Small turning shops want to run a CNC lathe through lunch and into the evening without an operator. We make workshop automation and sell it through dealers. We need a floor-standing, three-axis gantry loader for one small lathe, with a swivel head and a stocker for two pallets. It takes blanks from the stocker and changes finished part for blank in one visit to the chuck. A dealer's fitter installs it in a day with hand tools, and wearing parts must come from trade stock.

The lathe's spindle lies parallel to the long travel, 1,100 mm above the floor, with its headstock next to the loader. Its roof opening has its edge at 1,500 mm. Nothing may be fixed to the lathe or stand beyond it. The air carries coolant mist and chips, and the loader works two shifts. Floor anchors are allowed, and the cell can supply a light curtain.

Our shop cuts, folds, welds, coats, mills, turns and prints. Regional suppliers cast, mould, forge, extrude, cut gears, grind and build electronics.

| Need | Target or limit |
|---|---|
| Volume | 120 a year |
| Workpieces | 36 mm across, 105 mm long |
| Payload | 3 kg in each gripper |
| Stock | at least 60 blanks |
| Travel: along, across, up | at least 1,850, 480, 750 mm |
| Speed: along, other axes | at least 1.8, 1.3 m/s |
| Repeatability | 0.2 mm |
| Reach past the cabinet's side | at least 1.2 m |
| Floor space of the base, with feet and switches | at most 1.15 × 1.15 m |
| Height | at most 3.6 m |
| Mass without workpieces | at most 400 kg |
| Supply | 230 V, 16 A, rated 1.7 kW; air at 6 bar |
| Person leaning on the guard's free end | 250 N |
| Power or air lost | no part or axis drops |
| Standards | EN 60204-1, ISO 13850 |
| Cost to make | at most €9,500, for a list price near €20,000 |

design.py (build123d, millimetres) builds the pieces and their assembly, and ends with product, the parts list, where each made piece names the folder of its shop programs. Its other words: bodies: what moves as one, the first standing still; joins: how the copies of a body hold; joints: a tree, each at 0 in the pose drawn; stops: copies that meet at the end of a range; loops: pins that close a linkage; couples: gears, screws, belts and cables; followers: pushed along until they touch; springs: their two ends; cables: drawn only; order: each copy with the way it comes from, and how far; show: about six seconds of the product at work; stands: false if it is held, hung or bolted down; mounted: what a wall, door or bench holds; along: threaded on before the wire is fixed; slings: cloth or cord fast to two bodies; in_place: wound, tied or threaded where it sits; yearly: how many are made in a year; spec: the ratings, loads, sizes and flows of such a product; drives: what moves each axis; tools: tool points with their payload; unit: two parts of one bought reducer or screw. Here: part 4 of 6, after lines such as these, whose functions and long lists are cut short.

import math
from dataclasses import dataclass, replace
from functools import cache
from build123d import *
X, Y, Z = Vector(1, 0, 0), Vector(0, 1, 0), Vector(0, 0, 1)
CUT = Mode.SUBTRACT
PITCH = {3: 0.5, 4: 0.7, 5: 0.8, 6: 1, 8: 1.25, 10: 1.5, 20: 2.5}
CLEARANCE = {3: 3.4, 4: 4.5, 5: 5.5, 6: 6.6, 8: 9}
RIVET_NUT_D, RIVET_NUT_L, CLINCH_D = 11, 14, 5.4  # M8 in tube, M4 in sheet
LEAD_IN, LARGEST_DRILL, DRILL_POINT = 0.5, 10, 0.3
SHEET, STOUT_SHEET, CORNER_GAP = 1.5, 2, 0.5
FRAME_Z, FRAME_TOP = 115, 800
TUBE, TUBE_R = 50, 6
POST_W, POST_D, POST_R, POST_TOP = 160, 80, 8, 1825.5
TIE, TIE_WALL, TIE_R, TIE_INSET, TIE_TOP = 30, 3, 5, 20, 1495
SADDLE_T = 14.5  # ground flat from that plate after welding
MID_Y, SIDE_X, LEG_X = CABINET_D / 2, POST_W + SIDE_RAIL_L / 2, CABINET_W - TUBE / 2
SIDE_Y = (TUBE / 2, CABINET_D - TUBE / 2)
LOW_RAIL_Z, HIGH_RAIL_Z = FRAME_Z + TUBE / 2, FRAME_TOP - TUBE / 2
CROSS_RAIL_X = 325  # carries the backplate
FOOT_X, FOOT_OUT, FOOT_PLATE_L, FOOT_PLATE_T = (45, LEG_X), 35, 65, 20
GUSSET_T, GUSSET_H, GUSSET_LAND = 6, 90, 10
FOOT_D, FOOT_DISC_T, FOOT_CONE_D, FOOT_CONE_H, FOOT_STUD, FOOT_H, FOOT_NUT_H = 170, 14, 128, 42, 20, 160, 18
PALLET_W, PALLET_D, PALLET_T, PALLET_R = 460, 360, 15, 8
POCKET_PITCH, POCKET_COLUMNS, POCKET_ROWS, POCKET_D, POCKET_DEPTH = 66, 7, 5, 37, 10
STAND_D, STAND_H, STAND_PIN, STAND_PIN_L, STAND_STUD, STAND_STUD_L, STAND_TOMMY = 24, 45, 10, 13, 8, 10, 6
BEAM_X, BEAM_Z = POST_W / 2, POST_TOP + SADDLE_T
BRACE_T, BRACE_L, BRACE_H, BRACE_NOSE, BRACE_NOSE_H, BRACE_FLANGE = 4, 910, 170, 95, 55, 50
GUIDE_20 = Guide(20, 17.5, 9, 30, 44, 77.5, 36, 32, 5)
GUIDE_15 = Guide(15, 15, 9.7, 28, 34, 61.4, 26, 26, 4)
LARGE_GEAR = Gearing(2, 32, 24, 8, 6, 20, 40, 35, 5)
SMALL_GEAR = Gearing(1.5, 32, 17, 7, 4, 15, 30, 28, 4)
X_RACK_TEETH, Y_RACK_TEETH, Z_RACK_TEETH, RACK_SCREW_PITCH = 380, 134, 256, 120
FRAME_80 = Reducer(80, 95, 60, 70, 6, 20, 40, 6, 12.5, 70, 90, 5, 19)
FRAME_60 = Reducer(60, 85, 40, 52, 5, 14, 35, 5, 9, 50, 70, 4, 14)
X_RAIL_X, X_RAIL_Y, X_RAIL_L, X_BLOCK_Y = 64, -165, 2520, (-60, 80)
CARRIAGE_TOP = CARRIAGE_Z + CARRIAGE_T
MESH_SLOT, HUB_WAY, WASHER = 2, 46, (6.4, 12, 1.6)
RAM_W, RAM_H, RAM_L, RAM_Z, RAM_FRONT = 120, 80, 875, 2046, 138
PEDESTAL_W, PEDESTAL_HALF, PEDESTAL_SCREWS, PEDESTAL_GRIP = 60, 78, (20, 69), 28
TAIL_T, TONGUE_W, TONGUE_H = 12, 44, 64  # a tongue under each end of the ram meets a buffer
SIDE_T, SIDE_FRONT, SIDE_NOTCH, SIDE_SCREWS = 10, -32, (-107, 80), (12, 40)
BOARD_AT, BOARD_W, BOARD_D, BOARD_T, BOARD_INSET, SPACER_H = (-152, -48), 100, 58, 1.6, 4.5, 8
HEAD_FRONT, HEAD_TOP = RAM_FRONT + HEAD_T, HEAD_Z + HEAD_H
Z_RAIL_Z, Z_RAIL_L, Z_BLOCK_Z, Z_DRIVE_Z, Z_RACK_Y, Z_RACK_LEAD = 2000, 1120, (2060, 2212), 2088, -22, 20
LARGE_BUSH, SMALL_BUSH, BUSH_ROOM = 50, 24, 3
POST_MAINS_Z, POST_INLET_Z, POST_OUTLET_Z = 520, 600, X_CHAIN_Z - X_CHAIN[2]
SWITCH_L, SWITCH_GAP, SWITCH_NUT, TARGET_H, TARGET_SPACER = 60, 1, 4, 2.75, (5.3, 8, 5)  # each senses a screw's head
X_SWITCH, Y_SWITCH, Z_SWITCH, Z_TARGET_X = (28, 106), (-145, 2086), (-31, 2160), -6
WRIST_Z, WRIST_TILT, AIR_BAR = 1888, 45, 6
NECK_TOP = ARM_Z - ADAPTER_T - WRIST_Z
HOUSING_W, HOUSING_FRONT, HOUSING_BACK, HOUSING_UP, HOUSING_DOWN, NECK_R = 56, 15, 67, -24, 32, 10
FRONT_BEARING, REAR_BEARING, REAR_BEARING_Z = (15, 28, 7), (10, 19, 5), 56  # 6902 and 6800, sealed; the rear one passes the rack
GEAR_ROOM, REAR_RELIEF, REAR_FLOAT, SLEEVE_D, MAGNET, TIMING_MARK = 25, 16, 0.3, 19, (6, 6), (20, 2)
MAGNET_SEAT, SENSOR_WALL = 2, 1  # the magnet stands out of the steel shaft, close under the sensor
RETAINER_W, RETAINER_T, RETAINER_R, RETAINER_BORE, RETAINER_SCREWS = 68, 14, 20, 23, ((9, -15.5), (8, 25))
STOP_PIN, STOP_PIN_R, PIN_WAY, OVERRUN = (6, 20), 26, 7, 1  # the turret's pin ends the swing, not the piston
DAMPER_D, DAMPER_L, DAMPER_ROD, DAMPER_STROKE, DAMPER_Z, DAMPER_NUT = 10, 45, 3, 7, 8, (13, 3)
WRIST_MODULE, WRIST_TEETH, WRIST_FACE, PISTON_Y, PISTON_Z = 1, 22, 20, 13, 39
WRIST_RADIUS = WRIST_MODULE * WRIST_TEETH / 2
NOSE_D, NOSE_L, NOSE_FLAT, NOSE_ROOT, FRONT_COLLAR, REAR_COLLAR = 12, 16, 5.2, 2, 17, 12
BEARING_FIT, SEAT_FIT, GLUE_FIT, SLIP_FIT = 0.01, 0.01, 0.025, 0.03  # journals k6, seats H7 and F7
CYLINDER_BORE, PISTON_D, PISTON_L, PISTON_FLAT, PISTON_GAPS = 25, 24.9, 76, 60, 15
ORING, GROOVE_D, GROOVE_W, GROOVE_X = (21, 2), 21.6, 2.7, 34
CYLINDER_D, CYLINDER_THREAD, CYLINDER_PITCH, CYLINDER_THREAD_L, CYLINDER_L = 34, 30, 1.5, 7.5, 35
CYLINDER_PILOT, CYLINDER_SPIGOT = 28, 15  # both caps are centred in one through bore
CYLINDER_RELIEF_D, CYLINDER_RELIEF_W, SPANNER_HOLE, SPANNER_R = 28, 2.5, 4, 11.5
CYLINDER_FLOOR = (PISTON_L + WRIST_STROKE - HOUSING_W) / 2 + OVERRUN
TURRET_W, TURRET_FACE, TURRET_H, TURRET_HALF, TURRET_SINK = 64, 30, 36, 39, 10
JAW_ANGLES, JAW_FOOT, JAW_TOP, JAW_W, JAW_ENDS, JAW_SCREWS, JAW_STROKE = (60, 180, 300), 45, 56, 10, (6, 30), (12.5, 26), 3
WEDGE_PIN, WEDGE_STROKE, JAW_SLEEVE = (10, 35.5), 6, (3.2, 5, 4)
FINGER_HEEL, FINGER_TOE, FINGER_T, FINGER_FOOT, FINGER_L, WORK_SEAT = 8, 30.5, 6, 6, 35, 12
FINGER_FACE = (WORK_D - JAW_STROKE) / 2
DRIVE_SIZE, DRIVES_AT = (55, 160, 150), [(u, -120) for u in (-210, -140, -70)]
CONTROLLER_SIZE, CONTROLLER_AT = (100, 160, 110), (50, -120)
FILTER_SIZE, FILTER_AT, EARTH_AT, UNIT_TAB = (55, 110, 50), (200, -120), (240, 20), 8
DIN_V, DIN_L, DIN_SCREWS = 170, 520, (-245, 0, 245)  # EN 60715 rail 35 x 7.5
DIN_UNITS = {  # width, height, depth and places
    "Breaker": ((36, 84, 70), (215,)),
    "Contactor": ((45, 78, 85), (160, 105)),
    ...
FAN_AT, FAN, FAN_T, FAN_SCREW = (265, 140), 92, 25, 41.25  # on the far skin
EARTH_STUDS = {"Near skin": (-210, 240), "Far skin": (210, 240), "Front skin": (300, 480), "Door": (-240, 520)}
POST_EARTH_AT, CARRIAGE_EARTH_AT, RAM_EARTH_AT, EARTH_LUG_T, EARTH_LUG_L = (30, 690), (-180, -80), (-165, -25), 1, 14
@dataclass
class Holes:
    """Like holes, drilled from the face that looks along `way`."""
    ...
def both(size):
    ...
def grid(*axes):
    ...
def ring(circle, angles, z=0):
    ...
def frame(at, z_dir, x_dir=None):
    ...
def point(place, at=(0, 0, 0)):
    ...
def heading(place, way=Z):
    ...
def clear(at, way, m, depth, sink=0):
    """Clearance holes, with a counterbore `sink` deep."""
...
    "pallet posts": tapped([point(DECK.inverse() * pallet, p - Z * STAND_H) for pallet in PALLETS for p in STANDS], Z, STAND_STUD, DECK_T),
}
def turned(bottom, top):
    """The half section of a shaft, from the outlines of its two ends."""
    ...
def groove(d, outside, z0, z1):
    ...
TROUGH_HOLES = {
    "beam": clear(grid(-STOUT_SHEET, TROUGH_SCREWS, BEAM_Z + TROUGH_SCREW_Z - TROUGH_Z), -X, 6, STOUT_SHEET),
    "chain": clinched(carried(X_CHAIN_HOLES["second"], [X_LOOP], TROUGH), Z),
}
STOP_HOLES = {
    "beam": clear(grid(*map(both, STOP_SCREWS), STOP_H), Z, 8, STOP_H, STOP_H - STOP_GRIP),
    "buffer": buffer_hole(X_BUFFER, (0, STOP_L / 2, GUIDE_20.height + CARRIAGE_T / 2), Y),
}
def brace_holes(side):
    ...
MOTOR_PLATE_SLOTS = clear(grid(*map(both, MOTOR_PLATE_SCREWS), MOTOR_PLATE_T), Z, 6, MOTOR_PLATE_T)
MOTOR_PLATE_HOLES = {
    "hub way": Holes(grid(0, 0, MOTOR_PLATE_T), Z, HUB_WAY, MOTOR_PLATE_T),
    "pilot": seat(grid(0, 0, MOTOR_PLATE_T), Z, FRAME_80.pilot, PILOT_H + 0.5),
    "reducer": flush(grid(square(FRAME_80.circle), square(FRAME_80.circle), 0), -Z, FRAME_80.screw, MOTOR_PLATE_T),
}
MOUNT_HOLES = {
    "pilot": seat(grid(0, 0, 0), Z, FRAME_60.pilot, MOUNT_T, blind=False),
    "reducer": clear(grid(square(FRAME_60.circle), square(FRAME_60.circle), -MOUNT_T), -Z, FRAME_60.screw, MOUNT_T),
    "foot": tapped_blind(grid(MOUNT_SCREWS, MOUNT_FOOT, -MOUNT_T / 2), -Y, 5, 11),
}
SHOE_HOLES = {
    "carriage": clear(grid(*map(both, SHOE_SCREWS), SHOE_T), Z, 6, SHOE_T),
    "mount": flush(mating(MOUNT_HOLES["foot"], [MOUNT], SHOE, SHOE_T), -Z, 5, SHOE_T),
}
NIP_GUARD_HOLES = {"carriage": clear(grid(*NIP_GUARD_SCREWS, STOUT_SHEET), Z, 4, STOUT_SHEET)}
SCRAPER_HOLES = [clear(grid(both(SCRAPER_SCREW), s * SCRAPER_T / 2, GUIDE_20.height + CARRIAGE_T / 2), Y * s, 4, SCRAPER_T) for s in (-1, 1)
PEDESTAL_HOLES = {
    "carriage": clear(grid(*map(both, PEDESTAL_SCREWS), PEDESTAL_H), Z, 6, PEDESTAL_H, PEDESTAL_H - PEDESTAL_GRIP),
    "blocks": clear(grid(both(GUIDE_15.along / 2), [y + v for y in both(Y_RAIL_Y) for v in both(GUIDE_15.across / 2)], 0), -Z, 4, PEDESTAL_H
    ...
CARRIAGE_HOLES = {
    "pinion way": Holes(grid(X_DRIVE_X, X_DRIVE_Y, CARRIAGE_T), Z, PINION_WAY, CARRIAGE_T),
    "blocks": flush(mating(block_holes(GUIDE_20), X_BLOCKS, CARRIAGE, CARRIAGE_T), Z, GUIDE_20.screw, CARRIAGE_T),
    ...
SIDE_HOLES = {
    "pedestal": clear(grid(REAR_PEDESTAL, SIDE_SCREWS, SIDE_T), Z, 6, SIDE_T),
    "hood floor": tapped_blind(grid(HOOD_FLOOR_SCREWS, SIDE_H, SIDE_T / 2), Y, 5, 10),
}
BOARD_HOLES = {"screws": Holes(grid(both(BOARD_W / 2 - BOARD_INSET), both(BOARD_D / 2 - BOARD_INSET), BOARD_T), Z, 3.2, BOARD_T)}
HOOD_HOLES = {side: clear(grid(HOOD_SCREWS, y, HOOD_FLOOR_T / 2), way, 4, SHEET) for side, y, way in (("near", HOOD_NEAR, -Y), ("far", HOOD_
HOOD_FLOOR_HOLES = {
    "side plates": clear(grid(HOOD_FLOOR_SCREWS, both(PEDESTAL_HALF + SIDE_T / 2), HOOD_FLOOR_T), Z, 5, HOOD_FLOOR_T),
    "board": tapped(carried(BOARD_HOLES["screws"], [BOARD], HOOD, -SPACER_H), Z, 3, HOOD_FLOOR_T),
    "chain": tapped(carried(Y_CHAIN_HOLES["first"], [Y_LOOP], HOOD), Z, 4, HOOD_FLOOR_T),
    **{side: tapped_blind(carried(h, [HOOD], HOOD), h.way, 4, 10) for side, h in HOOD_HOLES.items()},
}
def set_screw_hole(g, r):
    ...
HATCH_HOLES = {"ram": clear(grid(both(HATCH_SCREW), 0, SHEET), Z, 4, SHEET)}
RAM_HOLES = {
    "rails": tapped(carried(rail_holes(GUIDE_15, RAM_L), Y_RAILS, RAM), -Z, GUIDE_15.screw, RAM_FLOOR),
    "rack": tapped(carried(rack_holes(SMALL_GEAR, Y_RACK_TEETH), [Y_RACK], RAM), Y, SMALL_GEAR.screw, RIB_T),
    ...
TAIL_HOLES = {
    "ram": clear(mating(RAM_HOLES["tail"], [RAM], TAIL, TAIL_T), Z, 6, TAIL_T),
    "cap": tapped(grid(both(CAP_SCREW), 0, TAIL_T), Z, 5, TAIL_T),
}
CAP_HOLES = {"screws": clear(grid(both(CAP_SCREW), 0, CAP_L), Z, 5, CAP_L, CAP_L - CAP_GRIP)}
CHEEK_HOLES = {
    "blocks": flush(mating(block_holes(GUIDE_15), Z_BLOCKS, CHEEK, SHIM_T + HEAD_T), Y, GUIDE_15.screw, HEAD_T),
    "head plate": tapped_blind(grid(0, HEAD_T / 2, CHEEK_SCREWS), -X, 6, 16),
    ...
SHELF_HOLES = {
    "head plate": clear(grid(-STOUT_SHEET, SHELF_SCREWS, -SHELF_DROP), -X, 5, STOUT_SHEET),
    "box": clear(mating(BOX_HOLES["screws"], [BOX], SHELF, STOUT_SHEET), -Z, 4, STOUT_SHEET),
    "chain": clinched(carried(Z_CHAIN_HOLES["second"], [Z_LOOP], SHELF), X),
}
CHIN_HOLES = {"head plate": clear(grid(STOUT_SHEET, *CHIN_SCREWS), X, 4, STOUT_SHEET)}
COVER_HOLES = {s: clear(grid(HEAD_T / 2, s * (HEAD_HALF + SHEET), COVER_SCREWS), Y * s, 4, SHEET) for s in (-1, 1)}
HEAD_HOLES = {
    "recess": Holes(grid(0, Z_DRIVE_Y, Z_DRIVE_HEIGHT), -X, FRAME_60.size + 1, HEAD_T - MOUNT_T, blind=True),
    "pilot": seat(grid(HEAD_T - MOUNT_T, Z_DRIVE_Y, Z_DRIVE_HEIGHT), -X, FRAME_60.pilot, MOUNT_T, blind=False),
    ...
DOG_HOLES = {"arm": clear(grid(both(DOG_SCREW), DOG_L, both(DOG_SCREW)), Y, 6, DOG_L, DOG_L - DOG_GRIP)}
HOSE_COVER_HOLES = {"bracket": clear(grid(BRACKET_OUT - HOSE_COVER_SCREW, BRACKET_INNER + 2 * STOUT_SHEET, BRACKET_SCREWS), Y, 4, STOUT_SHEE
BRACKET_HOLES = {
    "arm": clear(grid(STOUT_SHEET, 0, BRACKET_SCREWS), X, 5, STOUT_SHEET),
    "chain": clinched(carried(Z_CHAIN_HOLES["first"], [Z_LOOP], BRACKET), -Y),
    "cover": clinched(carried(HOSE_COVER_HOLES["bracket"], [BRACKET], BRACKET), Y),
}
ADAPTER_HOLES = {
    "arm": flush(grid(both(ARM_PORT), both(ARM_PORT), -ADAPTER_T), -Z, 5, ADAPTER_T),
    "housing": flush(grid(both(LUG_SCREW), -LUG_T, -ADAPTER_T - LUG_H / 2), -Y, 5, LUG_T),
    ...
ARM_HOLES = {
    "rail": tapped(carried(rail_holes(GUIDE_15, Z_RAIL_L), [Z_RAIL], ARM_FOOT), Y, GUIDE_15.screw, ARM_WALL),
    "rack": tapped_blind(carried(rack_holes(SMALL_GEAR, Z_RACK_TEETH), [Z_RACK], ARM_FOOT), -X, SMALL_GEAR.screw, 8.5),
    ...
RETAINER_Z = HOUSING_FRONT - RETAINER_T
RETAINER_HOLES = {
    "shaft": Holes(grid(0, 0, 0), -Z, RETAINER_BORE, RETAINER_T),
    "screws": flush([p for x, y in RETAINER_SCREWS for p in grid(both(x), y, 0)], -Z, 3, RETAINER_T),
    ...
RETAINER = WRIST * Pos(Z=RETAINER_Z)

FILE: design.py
HOUSING_HOLES = {
    "gear room": Holes(grid(0, 0, HOUSING_FRONT), -Z, GEAR_ROOM, REAR_BEARING_Z - HOUSING_FRONT, blind=True),
    "front bearing": seat(grid(0, 0, HOUSING_FRONT), -Z, FRONT_BEARING[1] + SEAT_FIT, FRONT_BEARING[2]),
    "rear bearing": seat(grid(0, 0, REAR_BEARING_Z), -Z, REAR_BEARING[1] + GLUE_FIT, REAR_BEARING[2] + REAR_FLOAT),
    "relief": Holes(grid(0, 0, REAR_BEARING_Z + REAR_BEARING[2]), -Z, REAR_RELIEF, HOUSING_BACK - SENSOR_WALL - REAR_BEARING_Z - REAR_BEARING[2], blind=True),
    "piston way": Holes(grid(HOUSING_W / 2, PISTON_Y, PISTON_Z), X, CYLINDER_PILOT, HOUSING_W, fit=True),
    **{
        f"{end} cap's core": Holes(grid(s * HOUSING_W / 2, PISTON_Y, PISTON_Z), X * s, CYLINDER_THREAD - CYLINDER_PITCH, CYLINDER_THREAD_L + 3.5, blind=True)
        for end, s in (("rear", -1), ("front", 1))
    },
    **{
        f"{end} cap": tapped(grid(s * HOUSING_W / 2, PISTON_Y, PISTON_Z), X * s, CYLINDER_THREAD, CYLINDER_THREAD_L + 1, CYLINDER_PITCH)
        for end, s in (("rear", -1), ("front", 1))
    },
    # The shaft goes in with its flat toward this mark, while the piston lies in the front cap.
    "timing mark": Holes(grid(TIMING_MARK[0], 0, HOUSING_FRONT), -Z, TIMING_MARK[1], 1, blind=True),
    "retainer": tapped_blind(carried(RETAINER_HOLES["screws"], [RETAINER], WRIST), -Z, 3, 7.5),
    "sensor": tapped_blind(carried(SENSOR_HOLES["screws"], [SENSOR], WRIST), Z, 3, 7.5),
    "adapter": tapped_blind(carried(ADAPTER_HOLES["housing"], [ARM_FOOT], WRIST), heading(WRIST.inverse(), -Y), 5, 11),
    "adapter dowels": facing(ADAPTER_HOLES["housing dowels"], [ARM_FOOT], WRIST),
}


def make_wrist_housing():
    tilt = math.radians(WRIST_TILT)
    neck = Vector(-math.sin(tilt), math.cos(tilt))  # the upright face that lies on the lug
    crown, throat = neck * NECK_TOP, neck * (HOUSING_UP / neck.X)
    nape = crown.X + (HOUSING_BACK - crown.Y) / math.tan(tilt)
    with BuildPart() as housing:
        with BuildSketch(Plane.YZ) as outline:
            Polygon(
                (HOUSING_UP, HOUSING_FRONT), (HOUSING_DOWN, HOUSING_FRONT), (HOUSING_DOWN, HOUSING_BACK),
                (nape, HOUSING_BACK), (crown.X, crown.Y), (throat.X, throat.Y), align=None,
            )
            fillet(outline.vertices().sort_by_distance(throat)[0], NECK_R)
        extrude(amount=HOUSING_W / 2, both=True)
        drill(HOUSING_HOLES)
    return housing.part


def pin_way():
    """The stop pin's half circle, with room to set both ends."""
    spare = math.degrees(OVERRUN / WRIST_RADIUS)
    with BuildSketch() as slot:
        SlotArc(Edge.make_three_point_arc(*ring(2 * STOP_PIN_R, (180 - spare, 270, spare))), PIN_WAY)
    return slot.sketch


PIN_WAY_DEPTH = STOP_PIN[1] / 2 + 1 - RETAINER_Z


def make_bearing_retainer():
    with BuildPart() as retainer:
        with BuildSketch() as outline:
            strip(both(RETAINER_W / 2), (-RETAINER_W / 2, HOUSING_DOWN))
            fillet(outline.vertices().group_by(Axis.Y)[0], RETAINER_R)
            fillet(outline.vertices().group_by(Axis.Y)[-1], 1)
        extrude(amount=RETAINER_T)
        extrude(pin_way(), PIN_WAY_DEPTH, dir=Z, mode=CUT)
        drill(RETAINER_HOLES)
    return retainer.part


def step_up(d, z, way):
    """The chamfered start of a diameter on a turned outline that runs along `way`."""
    return [(d / 2 - LEAD_IN, z), (d / 2, z + way * LEAD_IN)]


WRIST_TIP_D, GEAR_Z = WRIST_MODULE * (WRIST_TEETH + 2), [PISTON_Z + v for v in both(WRIST_FACE / 2)]
FRONT_JOURNAL, REAR_JOURNAL = FRONT_BEARING[0] + BEARING_FIT, REAR_BEARING[0] + BEARING_FIT
SLEEVE_SEAT, SHAFT_END = FRONT_BEARING[0] - 0.1, REAR_BEARING_Z + REAR_BEARING[2]
SHAFT_FRONT = [
    *step_up(NOSE_D - SLIP_FIT, -NOSE_L, 1), ((NOSE_D - SLIP_FIT) / 2, 1),
    *step_up(SLEEVE_SEAT, 1, 1), (SLEEVE_SEAT / 2, HOUSING_FRONT - LEAD_IN),
    (FRONT_JOURNAL / 2, HOUSING_FRONT), (FRONT_JOURNAL / 2, HOUSING_FRONT + FRONT_BEARING[2]),
    (FRONT_COLLAR / 2, HOUSING_FRONT + FRONT_BEARING[2]), (FRONT_COLLAR / 2, GEAR_Z[0]), (WRIST_TIP_D / 2, GEAR_Z[0]),
]
SHAFT_REAR = [
    *step_up(REAR_JOURNAL, SHAFT_END, -1), (REAR_JOURNAL / 2, REAR_BEARING_Z),
    (REAR_COLLAR / 2, REAR_BEARING_Z), (REAR_COLLAR / 2, GEAR_Z[1]), (WRIST_TIP_D / 2, GEAR_Z[1]),
]
SHAFT_HOLES = {
    "turret": tapped_blind(grid(0, 0, -NOSE_L), -Z, 5, 12),
    "magnet": Holes(grid(0, 0, SHAFT_END), Z, MAGNET[0] + 0.1, MAGNET_SEAT, blind=True),
}


def make_wrist_shaft():
    with BuildPart() as shaft:
        revolve(turned(SHAFT_FRONT, SHAFT_REAR), Axis.Z)
        disc(WRIST_TIP_D + 1, *GEAR_Z, CUT)
        extrude(gear_outline(WRIST_MODULE, WRIST_TEETH, GEAR_Z[0]), WRIST_FACE, dir=Z)
        block((NOSE_FLAT, NOSE_D), both(NOSE_D), (-NOSE_L, -NOSE_ROOT), CUT)  # flat for the set screw
        drill(SHAFT_HOLES)
    return shaft.part


SLEEVE_HOLES = {"shaft": seat(grid(0, 0, HOUSING_FRONT), Z, FRONT_BEARING[0], HOUSING_FRONT, blind=False)}


def make_spacer_sleeve():
    """The turret's centre screw clamps the front bearing's inner ring through it."""
    with BuildPart() as sleeve:
        revolve(turned(step_up(SLEEVE_D, 0, 1), step_up(SLEEVE_D, HOUSING_FRONT, -1)), Axis.Z)
        drill(SLEEVE_HOLES)
    return sleeve.part


PISTON_LINE = PISTON_Y - WRIST_RADIUS
PISTON_HOLES = {"fitting rod": tapped_blind(grid(0, 0, -PISTON_L / 2), -Z, 5, 6)}  # to hold its teeth toward the pinion, and to draw it out


def make_rack_piston():
    gaps = [math.pi * WRIST_MODULE * (k - PISTON_GAPS // 2) for k in range(PISTON_GAPS)]
    with BuildPart() as piston:
        revolve(turned(step_up(PISTON_D, -PISTON_L / 2, 1), step_up(PISTON_D, PISTON_L / 2, -1)), Axis.Z)
        for z in both(GROOVE_X):
            revolve(groove(GROOVE_D, CYLINDER_BORE, z - GROOVE_W / 2, z + GROOVE_W / 2), Axis.Z, mode=CUT)
        block(both(PISTON_D), (PISTON_LINE + WRIST_MODULE, PISTON_D), both(PISTON_FLAT / 2), CUT)
        extrude(rack_gaps(WRIST_MODULE, gaps, PISTON_LINE, Plane.ZY), PISTON_D, both=True, mode=CUT)
        drill(PISTON_HOLES)
    return piston.part


CYLINDER_FRONT = [
    *step_up(CYLINDER_PILOT - SLIP_FIT, -CYLINDER_SPIGOT, 1), ((CYLINDER_PILOT - SLIP_FIT) / 2, -CYLINDER_THREAD_L),
    (CYLINDER_THREAD / 2, 1 - CYLINDER_THREAD_L), (CYLINDER_THREAD / 2, 0), *step_up(CYLINDER_D, 0, 1),
]
CYLINDER_REAR = [(CYLINDER_D / 2 - 1.5, CYLINDER_L), (CYLINDER_D / 2, CYLINDER_L - 1.5)]
CYLINDER_HOLES = {
    "bore": seat(grid(0, 0, -CYLINDER_SPIGOT), -Z, CYLINDER_BORE, CYLINDER_SPIGOT + CYLINDER_FLOOR),
    "port": tapped(grid(0, 0, CYLINDER_L), Z, 5, CYLINDER_L - CYLINDER_FLOOR),
    "pin spanner": Holes(grid(0, both(SPANNER_R), CYLINDER_L), Z, SPANNER_HOLE, 4, blind=True),
}


@cache
def make_cylinder_cap():
    with BuildPart() as cap:
        revolve(turned(CYLINDER_FRONT, CYLINDER_REAR), Axis.Z)
        revolve(groove(CYLINDER_RELIEF_D, CYLINDER_D, -CYLINDER_RELIEF_W, 0), Axis.Z, mode=CUT)
        drill(CYLINDER_HOLES)
    return cap.part


TURRET_HOLES = {
    "shaft": seat(grid(0, 0, 0), Z, NOSE_D, NOSE_L + 1),
    "stop pin": dowelled(grid(-STOP_PIN_R, 0, 0), Z, STOP_PIN),
    "centre screw": clear(grid(0, 0, -TURRET_H), -Z, 5, TURRET_H - NOSE_L - 1, TURRET_SINK),
    "set screw": Holes(grid(TURRET_W / 2, 0, -NOSE_L / 2), X, 5, TURRET_W / 2 - NOSE_FLAT, pitch=PITCH[5], thread=TURRET_W / 2 - NOSE_FLAT, sink_d=6, sink=16),
    **{
        f"gripper {k}": tapped_blind(carried(GRIPPER_HOLES["screws"], [g], WRIST), heading(WRIST.inverse() * g), 4, 7.6, spare=2)
        for k, g in enumerate(GRIPPERS, 1)
    },
    **{f"gripper {k} dowels": facing(GRIPPER_HOLES["dowels"], [g], WRIST) for k, g in enumerate(GRIPPERS, 1)},
}


def make_turret():
    apex = TURRET_FACE / math.cos(math.radians(WRIST_TILT))
    half = [(apex - TURRET_H, -TURRET_H), (TURRET_HALF, TURRET_HALF - apex), (TURRET_HALF, 0)]
    with BuildPart() as turret:
        with BuildSketch(Plane.YZ):
            Polygon(*half, *((-y, z) for y, z in reversed(half)), align=None)
        extrude(amount=TURRET_W / 2, both=True)
        drill(TURRET_HOLES)
    return turret.part

FINGER_HOLES = {"jaw": Holes(grid(JAW_SCREWS, 0, 0), -Z, CLEARANCE[3], FINGER_FOOT, sink_d=JAW_SLEEVE[1], sink=JAW_SLEEVE[2] / 2 + 0.3)}


@cache
def make_finger():
    face, back = FINGER_FACE, FINGER_FACE + FINGER_T
    with BuildPart() as finger:
        with BuildSketch(Plane.XZ):
            Polygon(
                (FINGER_HEEL, 0), (FINGER_TOE, 0), (FINGER_TOE, FINGER_FOOT), (back, FINGER_FOOT), (back, FINGER_L),
                (face + 1, FINGER_L), (face, FINGER_L - 1), (face, FINGER_FOOT), (FINGER_HEEL, FINGER_FOOT), align=None,
            )
        extrude(amount=JAW_W / 2, both=True)
        drill(FINGER_HOLES)
    return finger.part


# ---------------------------------------------------------------- copies and screws


def lying(start, way, up):
    """The place of a frame tube that runs along `way`, with its plate screws toward `up`."""
    return frame(start, way, up.cross(way))


RAIL_LEVELS = ((LOW_RAIL_Z, -Z), (HIGH_RAIL_Z, Z))
at = {
    "Leg": [Pos(LEG_X, y, FRAME_Z) for y in SIDE_Y],
    "Side rail": [lying((POST_W, y, z), X, up) for y in SIDE_Y for z, up in RAIL_LEVELS],
    "Long rail": [lying((LEG_X, TUBE, z), Y, up) for z, up in RAIL_LEVELS] + [lying((CROSS_RAIL_X, TUBE, z), Y, -X) for z, _ in RAIL_LEVELS],
    "Rear rail": [lying((TUBE / 2, POST_D, z), Y, up) for z, up in RAIL_LEVELS] + [lying((POST_W - TUBE / 2, POST_D, HIGH_RAIL_Z), Y, Z)],
    "Post tie": [lying((x, POST_D, TIE_TOP - TIE / 2), Y, Z) for x in (TIE_INSET, POST_W - TIE_INSET)],
    "Foot plate": FOOT_PLATES,
    "Gusset": [p * frame((0, y, FOOT_PLATE_T), -Y, X) for p in FOOT_PLATES for y in both((TUBE - GUSSET_T) / 2)],
    "Foot nut": [p * Pos(FOOT_OUT, 0, -FOOT_NUT_H) for p in FOOT_PLATES],
    "Pallet post": [pallet * Pos(p - Z * STAND_H) for pallet in PALLETS for p in STANDS],
    "Workpiece": [g * Pos(Z=JAW_TOP + WORK_SEAT) for g in GRIPPERS]
    + [PALLETS[k] * Pos(i * POCKET_PITCH, j * POCKET_PITCH, PALLET_T - POCKET_DEPTH) for k, (i, j) in STORED],
    "Slot nut": [SADDLE * Pos(p + Z * SADDLE_T) for p in SADDLE_HOLES["beam"].at]
    + [b * Pos(p + Z * BRACE_T) for b, s in ((REAR_BRACE, -1), (FRONT_BRACE, 1)) for p in brace_holes(s)["beam"].at],
    "Target spacer": [TARGETS[2], LIMITS[2]],
    "Switch nut": [
        CAR * Pos(*X_SWITCH, CARRIAGE_TOP),
        CAR * frame((Y_SWITCH[0], PEDESTAL_HALF + SIDE_T, Y_SWITCH[1]), Y),
        CAR * frame((HEAD_FRONT, *Z_SWITCH), X),
    ],
    "Damper rod": [DAMPERS[0], DAMPERS[1] * Pos(Z=DAMPER_STROKE)],
    "Damper nut": [WRIST * frame((x, HOUSING_DOWN, DAMPER_Z), Y, X) for x in both(STOP_PIN_R)],
    "Board spacer": [BOARD * Pos(p.X, p.Y, -SPACER_H) for p in BOARD_HOLES["screws"].at],
    "Finger": [j * Pos(Z=JAW_TOP) for j in JAWS],
    **{name: [BACKPLATE * Pos(u, DIN_V) for u in spots] for name, (_, spots) in DIN_UNITS.items()},
}


def heads(holes, *places, lift=0):
    """The places of the screws that sit in these holes."""
    return [place * frame(p + holes.way * (lift - holes.sink), holes.way) for place in places for p in holes.at]


def all_heads(table, *places):
    return [p for holes in table.values() for p in heads(holes, *places)]


def pin_pairs(*seats):
    """The places of the dowels, which locate, and of the diamond pins, which clock: their lands stand square to the line between both."""
    pairs = [(place, h.way, first, second, h.depth - 1) for h, place in seats for first, second in zip(h.at[::2], h.at[1::2])]
    dowels = [place * frame(first - way * half, way) for place, way, first, _, half in pairs]
    return dowels, [place * frame(second, way, second - first) for place, way, first, second, _ in pairs]


at["Large dowel"], at["Large diamond pin"] = pin_pairs((CARRIAGE_HOLES["pedestal dowels"], CARRIAGE), (RAM_HOLES["dowels"], RAM), (HEAD_HOLES["cheek dowels"], HEAD))
at["Small dowel"], at["Small diamond pin"] = pin_pairs(
    (ARM_HOLES["adapter dowels"], ARM_FOOT), (ADAPTER_HOLES["housing dowels"], ARM_FOOT), *((TURRET_HOLES[f"gripper {g} dowels"], WRIST) for g in (1, 2))
)
at["Centring sleeve"] = heads(JAW_HOLES["sleeves"], *JAWS, lift=-JAW_SLEEVE[2] / 2)
at["X buffer"] = heads(STOP_HOLES["buffer"], *STOPS)
at["Y buffer"] = heads(PEDESTAL_HOLES["front buffer"], PEDESTALS[0]) + heads(PEDESTAL_HOLES["rear buffer"], PEDESTALS[1])
at["Z buffer"] = heads(CHEEK_HOLES["lower buffer"], CHEEK) + heads(CHEEK_HOLES["upper buffer"], CHEEK)
at["Washer"] = heads(MOTOR_PLATE_SLOTS, MOTOR_PLATE)
INSERTS = {  # the copy that each is set in, and its place
    "Rivet nut": [
        (f"{name}-{k}", p)
        for name, table in (("Side rail", SIDE_RAIL_HOLES), ("Long rail", LONG_RAIL_HOLES), ("Rear rail", REAR_RAIL_HOLES))
        for k, place in enumerate(at[name], 1)
        for p in heads(table["plate"], place)
    ],
    "Clinch nut": [
        (f"{name}-1", p * Rot(X=180))
        for name, table, place in (
            ("Backplate", BACKPLATE_HOLES, BACKPLATE), ("Chain trough", TROUGH_HOLES, TROUGH),
            ("Chain shelf", SHELF_HOLES, SHELF), ("Chain bracket", BRACKET_HOLES, BRACKET),
        )
        for holes in table.values() if holes.d == CLINCH_D
        for p in heads(holes, place, lift=-STOUT_SHEET)
    ],
    "Earth stud": [(f"{name}-1", p) for name, p in zip(EARTH_STUDS, STUDS)],
}


def set_screws(g, r, *places):
    return heads(set_screw_hole(g, r), *places, lift=r.key_top + 6 - g.hub / 2)


STANDARDS = {"Cap": "ISO4762", "Button": "ISO7380", "Countersunk": "ISO10642", "Set": "ISO4026"}
SKINS = (NEAR_SKIN, FAR_SKIN, FRONT_SKIN)
# Every screw on beam, carriage, ram, arm and wrist is set with medium threadlocker; screws and posts in deck and lid with thread sealant.
SCREWS = {  # what they hold: kind, thread, length, places
    "skin bottoms": ("Button", 4, 10, heads(SKIN_HOLES["bottom"], *SKINS)),
    "skin tops": ("Button", 4, 10, heads(SKIN_HOLES["top"], *SKINS)),
    "floor": ("Button", 8, 20, all_heads(FLOOR_HOLES, FLOOR)),
    "rear lid": ("Button", 8, 20, all_heads(LID_HOLES, LID)),
    "backplate": ("Button", 8, 20, heads(BACKPLATE_HOLES["frame"], BACKPLATE)),
    "plate units": ("Button", 4, 8, heads(BACKPLATE_HOLES["units"], BACKPLATE, lift=3)),
    "din rail": ("Button", 4, 6, heads(BACKPLATE_HOLES["rail"], BACKPLATE, lift=1)),
    **{f"{name} earth": ("Button", 4, 8, [lug * Pos(Z=EARTH_LUG_T)]) for name, lug in LUGS.items() if name not in EARTH_STUDS},
    "panel units": ("Button", 4, 10, heads(FAR_SKIN_HOLES["units"], FAR_SKIN)),
    "fan": ("Button", 4, 35, heads(FAR_SKIN_HOLES["fan"], FAR_SKIN)),
    "inlet filter": ("Button", 4, 10, heads(FAR_SKIN_HOLES["filter"], FAR_SKIN)),
    "outlet filter": ("Button", 4, 10, heads(DOOR_HOLES["filter"], DOOR)),
    "hinge feet": ("Cap", 4, 12, all_heads(HINGE_FOOT_HOLES, *HINGES)),
    "hinge leaves": ("Button", 5, 10, heads(DOOR_HOLES["hinges"], DOOR)),
    "lock": ("Button", 5, 10, heads(LOCK_HOLES["screw"], LOCK, lift=1)),
    "deck": ("Countersunk", 8, 25, heads(DECK_HOLES["frame"], DECK)),
    "guard": ("Button", 6, 12, heads(GUARD_HOLES["deck"], GUARD)),
    "stay feet": ("Cap", 6, 35, heads(STAY_HOLES["deck"], *STAYS)),
    "side stay": ("Button", 5, 10, heads(GUARD_HOLES["side stay"], GUARD)),
    "front stay": ("Button", 5, 10, heads(GUARD_HOLES["front stay"], GUARD)),
    "panel near": ("Button", 4, 10, heads(PANEL_HOLES["near"], PANEL)),
    "panel far": ("Button", 4, 10, heads(PANEL_HOLES["far"], PANEL)),
    "air unit": ("Button", 4, 8, all_heads(AIR_HOLES, AIR_UNIT)),
    "stop button": ("Button", 4, 8, all_heads(POST_UNIT_HOLES, STOP_BUTTON)),
    "pendant socket": ("Button", 4, 8, all_heads(POST_UNIT_HOLES, PENDANT)),
    "isolator": ("Button", 4, 8, all_heads(POST_UNIT_HOLES, ISOLATOR)),
    "beam": ("Cap", 8, 25, all_heads(SADDLE_HOLES, SADDLE)),
    "brace tops": ("Cap", 8, 16, heads(brace_holes(1)["beam"], FRONT_BRACE) + heads(brace_holes(-1)["beam"], REAR_BRACE)),
    "brace roots": ("Cap", 8, 16, heads(PAD_HOLES["braces"], PAD, lift=BRACE_T)),
    "trough": ("Button", 6, 12, heads(TROUGH_HOLES["beam"], TROUGH)),
    "x rails": ("Cap", 5, 20, heads(rail_holes(GUIDE_20, X_RAIL_L), *X_RAILS)),
    "x rack": ("Cap", 6, 30, heads(rack_holes(LARGE_GEAR, X_RACK_TEETH), X_RACK)),
    "stops": ("Cap", 8, 30, heads(STOP_HOLES["beam"], *STOPS)),
    "x target": ("Button", 5, 10, [TARGETS[0], LIMITS[0]]),
    "y target": ("Button", 5, 10, [TARGETS[1], LIMITS[1]]),
    "z target": ("Cap", 5, 12, [p * Pos(Z=TARGET_SPACER[2]) for p in at["Target spacer"]]),
    "x blocks": ("Cap", 5, 16, heads(CARRIAGE_HOLES["blocks"], CARRIAGE)),
    "y blocks": ("Cap", 4, 30, heads(PEDESTAL_HOLES["blocks"], *PEDESTALS)),
    "z blocks": ("Cap", 4, 16, heads(CHEEK_HOLES["blocks"], CHEEK)),
    "pedestals": ("Cap", 6, 40, heads(PEDESTAL_HOLES["carriage"], *PEDESTALS)),
    "motor plate": ("Cap", 6, 25, heads(MOTOR_PLATE_SLOTS, MOTOR_PLATE, lift=WASHER[2])),
    "near scraper": ("Cap", 4, 16, heads(SCRAPER_HOLES[0], SCRAPERS[0])),
    "far scraper": ("Cap", 4, 16, heads(SCRAPER_HOLES[1], SCRAPERS[1])),
    "nip guard": ("Button", 4, 8, all_heads(NIP_GUARD_HOLES, NIP_GUARD)),
    "drive mount": ("Cap", 5, 20, heads(SHOE_HOLES["mount"], SHOE)),
    "drive shoe": ("Cap", 6, 30, heads(SHOE_HOLES["carriage"], SHOE)),
    "x reducer": ("Cap", 6, 16, heads(MOTOR_PLATE_HOLES["reducer"], MOTOR_PLATE)),
    "y reducer": ("Cap", 5, 16, heads(MOUNT_HOLES["reducer"], MOUNT)),
    "z reducer": ("Cap", 5, 16, heads(HEAD_HOLES["reducer"], HEAD)),
    "x motor": ("Cap", 5, 16, heads(motor_holes(FRAME_80), X_MOTOR)),
    "y motor": ("Cap", 4, 16, heads(motor_holes(FRAME_60), Y_MOTOR)),
    "z motor": ("Cap", 4, 16, heads(motor_holes(FRAME_60), Z_MOTOR)),
    "x clamp": ("Cap", 4, 12, [X_DRIVE * clamp_screw(FRAME_80)]),
    "y clamp": ("Cap", 4, 12, [Y_DRIVE * clamp_screw(FRAME_60)]),
    "z clamp": ("Cap", 4, 12, [Z_DRIVE * clamp_screw(FRAME_60)]),
    "x pinion": ("Set", 5, 6, set_screws(LARGE_GEAR, FRAME_80, X_PINION)),
    "y pinion": ("Set", 4, 6, set_screws(SMALL_GEAR, FRAME_60, SMALL_PINIONS[0])),
    "z pinion": ("Set", 4, 6, set_screws(SMALL_GEAR, FRAME_60, SMALL_PINIONS[1])),
    "near side": ("Cap", 6, 20, heads(SIDE_HOLES["pedestal"], NEAR_SIDE)),
    "far side": ("Cap", 6, 20, heads(PEDESTAL_HOLES["far side"], PEDESTALS[1], lift=SIDE_T)),
    "valves": ("Cap", 4, 20, all_heads(VALVES_HOLES, VALVES)),
    "hood floor": ("Cap", 5, 16, heads(HOOD_FLOOR_HOLES["side plates"], HOOD)),
    "board": ("Cap", 3, 16, all_heads(BOARD_HOLES, BOARD)),
    "hood near": ("Button", 4, 10, heads(HOOD_HOLES["near"], HOOD)),
    "hood far": ("Button", 4, 10, heads(HOOD_HOLES["far"], HOOD)),
    "x chain fixed": ("Button", 4, 6, heads(X_CHAIN_HOLES["second"], X_LOOP)),
    "x chain moving": ("Button", 4, 8, heads(X_CHAIN_HOLES["first"], X_LOOP)),
    "y chain fixed": ("Button", 4, 8, heads(Y_CHAIN_HOLES["first"], Y_LOOP)),
    "y chain moving": ("Button", 4, 8, heads(Y_CHAIN_HOLES["second"], Y_LOOP)),
    "z chain fixed": ("Button", 4, 6, heads(Z_CHAIN_HOLES["second"], Z_LOOP)),
    "z chain moving": ("Button", 4, 6, heads(Z_CHAIN_HOLES["first"], Z_LOOP)),
    "y rails": ("Cap", 4, 16, heads(rail_holes(GUIDE_15, RAM_L), *Y_RAILS)),
    "y rack": ("Cap", 4, 20, heads(rack_holes(SMALL_GEAR, Y_RACK_TEETH), Y_RACK)),
    "hatch": ("Button", 4, 8, all_heads(HATCH_HOLES, HATCH)),
    "tail plate": ("Cap", 6, 25, heads(TAIL_HOLES["ram"], TAIL)),
    "tail cap": ("Cap", 5, 12, all_heads(CAP_HOLES, TAIL * Pos(Z=TAIL_T))),
    "head plate": ("Cap", 6, 25, heads(HEAD_HOLES["ram"], HEAD)),
    "cheek": ("Cap", 6, 30, heads(HEAD_HOLES["cheek"], HEAD)),
    "chin guard": ("Button", 4, 8, all_heads(CHIN_HOLES, CHIN)),
    "shelf": ("Button", 5, 10, heads(SHELF_HOLES["head plate"], SHELF)),
    "junction box": ("Button", 4, 10, heads(SHELF_HOLES["box"], SHELF)),
    "near cover": ("Button", 4, 10, heads(COVER_HOLES[-1], HEAD)),
    "far cover": ("Button", 4, 10, heads(COVER_HOLES[1], HEAD)),
    "z rail": ("Cap", 4, 16, heads(rail_holes(GUIDE_15, Z_RAIL_L), Z_RAIL)),
    "z rack": ("Cap", 4, 20, heads(rack_holes(SMALL_GEAR, Z_RACK_TEETH), Z_RACK)),
    "dogs": ("Cap", 6, 50, all_heads(DOG_HOLES, *DOGS)),
    "bracket": ("Button", 5, 10, heads(BRACKET_HOLES["arm"], BRACKET)),
    "hose cover": ("Button", 4, 8, all_heads(HOSE_COVER_HOLES, BRACKET)),
    "adapter": ("Cap", 5, 16, heads(ADAPTER_HOLES["arm"], ARM_FOOT)),
    "hose clips": ("Cap", 4, 12, all_heads(CLIP_HOLES, *CLIPS)),
    "housing": ("Cap", 5, 16, heads(ADAPTER_HOLES["housing"], ARM_FOOT)),
    "retainer": ("Cap", 3, 16, heads(RETAINER_HOLES["screws"], RETAINER)),
    "wrist sensor": ("Cap", 3, 10, all_heads(SENSOR_HOLES, SENSOR)),
    "turret": ("Cap", 5, 20, heads(TURRET_HOLES["centre screw"], WRIST)),
    "turret flat": ("Set", 5, 10, [WRIST * frame((NOSE_FLAT + 10, 0, -NOSE_L / 2), X)]),
    "grippers": ("Cap", 4, 45, heads(GRIPPER_HOLES["screws"], *GRIPPERS)),
    "fingers": ("Cap", 3, 12, heads(JAW_HOLES["sleeves"], *JAWS, lift=FINGER_FOOT)),
}


def fitted(kind, m, length):
    """All copies of one screw."""
    screw = make_screw(STANDARDS[kind], m, length)
    return [p * screw for *size, places in SCREWS.values() if size == [kind, m, length] for p in places]


def screws(*uses):
    """The names of the screws that hold these things."""
    names, count = {}, {}
    for use, (kind, m, length, places) in SCREWS.items():
        piece = f"{kind} screw M{m}x{length}"
        names[use] = [f"{piece}-{count.get(piece, 0) + k + 1}" for k in range(len(places))]
        count[piece] = count.get(piece, 0) + len(places)
    return [name for use in uses for name in names[use]]


# ---------------------------------------------------------------- cables and hoses

POWER_D, SIGNAL_D, TRUNK_D, MAIN_HOSE_D, HOSE_D, WIRE_D = 8, 6, 8, 8, 4, 3
BLACK, GREY, RED, GREEN, HOSE = "black rubber", "#8c8f94 rubber", "red plastic", "green plastic", "#b9bcc4 plastic"


def way(body, place, *points, loop=False):
    """Corners of a cable's way on one body; the two corners of a loop make a half circle."""
    return [(body, point(place, p), loop) for p in points]


def lead(d, finish, corners):
    """A cable along its corners, each rounded to over three diameters."""
    spots = [p for _, p, _ in corners]
    through = [[corners[0][0], spots[0], (spots[1] - spots[0]).normalized()]]
    for before, (body, p, loop), after in zip(spots, corners[1:], spots[2:]):
        a, b = (p - before).normalized(), (after - p).normalized()
        cut = min((p - before).length, (after - p).length) / 2 if loop else 3.1 * d * math.tan(math.radians(a.get_angle(b)) / 2)
        if loop:
            cut = next((q - p).length for _, q, other in corners if other and q in (before, after)) / 2
        for spot, toward in ((p - a * cut, a), (p + b * cut, b)):
            if (spot - through[-1][1]).dot(toward) > 2:
                through.append([body, spot, toward])
    through.append([corners[-1][0], spots[-1], (spots[-1] - spots[-2]).normalized()])
    return {"d": d, "finish": finish, "through": [[body, [round(v, 2) for v in p], [round(v, 4) for v in toward]] for body, p, toward in through]}


def strand(corners, offset):
    """The way of one cable of a bundle, which starts `offset` beside the bundle's middle."""
    spots = [p for _, p, _ in corners]
    ways = [(b - a).normalized() for a, b in zip(spots, spots[1:])]
    beside = []
    for (body, p, loop), a, b in zip(corners, ways[:1] + ways, ways + ways[-1:]):
        mitre = (a + b).normalized()
        beside.append((body, p + offset - a * (offset.dot(mitre) / a.dot(mitre)), loop))
        offset = offset - mitre * 2 * offset.dot(mitre)
    return beside


def socket(size, spot, column=0, row=0):
    """A socket on the front of a drive, the controller or the filter."""
    return Vector(spot[0] + (column - 0.5) * size[0] / 2, spot[1] + row * size[1] / 4, size[2])


def terminal(name, end, k=0, aside=0):
    (_, h, d), spots = DIN_UNITS[name]
    return Vector(spots[k] + aside, DIN_V + end * (h / 2 - 8), d)


def rails(k, end=-1):
    """One of the eight groups of ways at either end of the terminal block."""
    return terminal("Terminal block", end, aside=15 * k - 52)


def from_terminal(spot, out):
    return way("frame", BACKPLATE, spot, (spot.X, spot.Y, out))


def from_lug(name, out, body="frame", aside=0):
    return way(body, LUGS[name], *grid(EARTH_LUG_L, aside, (8, out)))

def cabinet_wiring():
    def jumper(d, a, b, out, finish=BLACK):
        return lead(d, finish, way("frame", BACKPLATE, a, (a.X, a.Y, out), (b.X, b.Y, out), b))

    def inward(d, start, b, out, finish=BLACK):
        return lead(d, finish, start + way("frame", BACKPLATE, (b.X, b.Y, out), b))

    def down_the_post(place, depth, x, z=POST_INLET_Z, aside=0):
        start = way("frame", place, (aside, 0, BUSH_ROOM), (aside, 0, -depth))
        inside = start[1][1]
        out = inside.Y + math.copysign(POST_D, MID_Y - inside.Y)
        return start + way("frame", Pos(), (inside.X, inside.Y, z + 70), (x, inside.Y, z + 32), (x, inside.Y, z), (x, out, z))

    safety = lambda end, k: terminal("Safety relay", end, aside=6 * k - 18)
    drive = lambda k, column, row: socket(DRIVE_SIZE, DRIVES_AT[k], column, row)
    control = lambda column, row: socket(CONTROLLER_SIZE, CONTROLLER_AT, column, row)
    behind = lambda place, x, depth: way("frame", place, (x, 0, BUSH_ROOM), (x, 0, -depth))
    from_fan = lambda x: way("frame", FAN_PLACE, (x, -FAN_SCREW, FAN_T), (x, -FAN_SCREW, 80), (x, -250, 80))
    earth = Vector(*EARTH_AT, 8) + X * EARTH_LUG_L
    return [
        lead(SIGNAL_D, BLACK, behind(INLET, -5, 125) + down_the_post(ISOLATOR, 124, BEAM_X + 4, POST_MAINS_Z, 4)[::-1]),
        inward(SIGNAL_D, down_the_post(ISOLATOR, 116, BEAM_X - 4, POST_MAINS_Z, -4), terminal("Breaker", 1), 140),
        jumper(SIGNAL_D, terminal("Breaker", -1), socket(FILTER_SIZE, FILTER_AT, 1, 1), 100),
        jumper(SIGNAL_D, socket(FILTER_SIZE, FILTER_AT, 0, 1), terminal("Contactor", -1), 110),
        jumper(SIGNAL_D, terminal("Contactor", 1), terminal("Contactor", 1, 1), 110),
        jumper(SIGNAL_D, terminal("Contactor", -1, 1), drive(2, 1, 1), 180),
        *(jumper(SIGNAL_D, drive(k + 1, 0, 1), drive(k, 1, 1), 175) for k in (0, 1)),
        jumper(SIGNAL_D, socket(FILTER_SIZE, FILTER_AT, 0, 0), terminal("Power supply", -1), 135),
        jumper(HOSE_D, terminal("Power supply", 1), rails(7, 1), 128, GREY),
        jumper(HOSE_D, rails(7), control(0, 1), 128, GREY),
        *(jumper(HOSE_D, rails(6 - k, 1), safety(1, k), 152 + 8 * k, GREY) for k in (0, 1)),
        jumper(WIRE_D, safety(-1, 0), terminal("Brake relay", 1), 138, GREY),
        *(jumper(HOSE_D, safety(-1, k + 1), drive(k, 1, 0) + Y * 9, 200 + 6 * k, GREY) for k in range(3)),
        jumper(WIRE_D, safety(-1, 4), control(0, 1) + X * 10, 140, GREY),
        *(jumper(WIRE_D, safety(-1, 6 - k), terminal("Contactor", -1, k, -14), 130 - 7 * k, GREY) for k in (0, 1)),
        jumper(HOSE_D, rails(4, 1) + X * 6, terminal("Link master", 1), 95, GREY),
        jumper(HOSE_D, terminal("Link master", -1), control(0, -1), 165, GREY),
        jumper(HOSE_D, control(0, 0), drive(2, 1, 0), 170, GREY),
        *(jumper(HOSE_D, drive(k + 1, 0, 0), drive(k, 1, 0), 170, GREY) for k in (0, 1)),
        jumper(WIRE_D, terminal("Brake relay", -1), drive(2, 0, -1) + Y * 9, 190, GREY),
        inward(HOSE_D, down_the_post(STOP_BUTTON, 30, BEAM_X - 7), safety(1, 2), 200, GREY),
        inward(HOSE_D, down_the_post(PENDANT, 30, 64, aside=3), safety(1, 3), 200, GREY),
        inward(HOSE_D, down_the_post(PENDANT, 40, 96, aside=-3), control(1, 1), 196, GREY),
        inward(HOSE_D, behind(GUARD_SOCKET, 0, 60), safety(1, 4), 170, GREY),
        inward(HOSE_D, behind(LATHE_SOCKET, 5, 70), safety(1, 5), 180, GREY),
        inward(HOSE_D, behind(FRONT_STOP, 0, 70) + way("frame", GUARD_SOCKET, (-20, 20, -70)), safety(1, 6), 150, GREY),
        inward(SIGNAL_D, behind(LATHE_SOCKET, -3, 90), rails(0, 1), 83, GREY),
        jumper(SIGNAL_D, rails(4), control(1, 0), 146, GREY),
        *(inward(WIRE_D, from_fan(FAN_SCREW - 9 - 4 * k), rails(k), 70, colour) for k, colour in enumerate((RED, BLACK))),
        inward(WIRE_D, behind(INLET, 5, 120), earth - Y * 2, 165, GREEN),
        jumper(WIRE_D, earth + Y * 2, rails(2), 76, GREEN),
        inward(WIRE_D, from_lug("Far skin", 60), rails(2) + X * 5, 80, GREEN),
        inward(WIRE_D, from_lug("Near skin", 50) + way("frame", BACKPLATE, (300, 60, 72), (-110, 60, 72)), rails(6), 72, GREEN),
        inward(WIRE_D, from_lug("Front skin", 650), rails(1, 1), 70, GREEN),
        inward(WIRE_D, from_lug("Far post", 40, aside=1.6), rails(2, 1), 100, GREEN),
        lead(WIRE_D, GREEN, from_lug("Far post", 24, aside=-1.6) + way("frame", Pos(), (28, 656, 520), (-4, 620, 520)) + from_lug("Door", 24, "door")[::-1]),
    ]
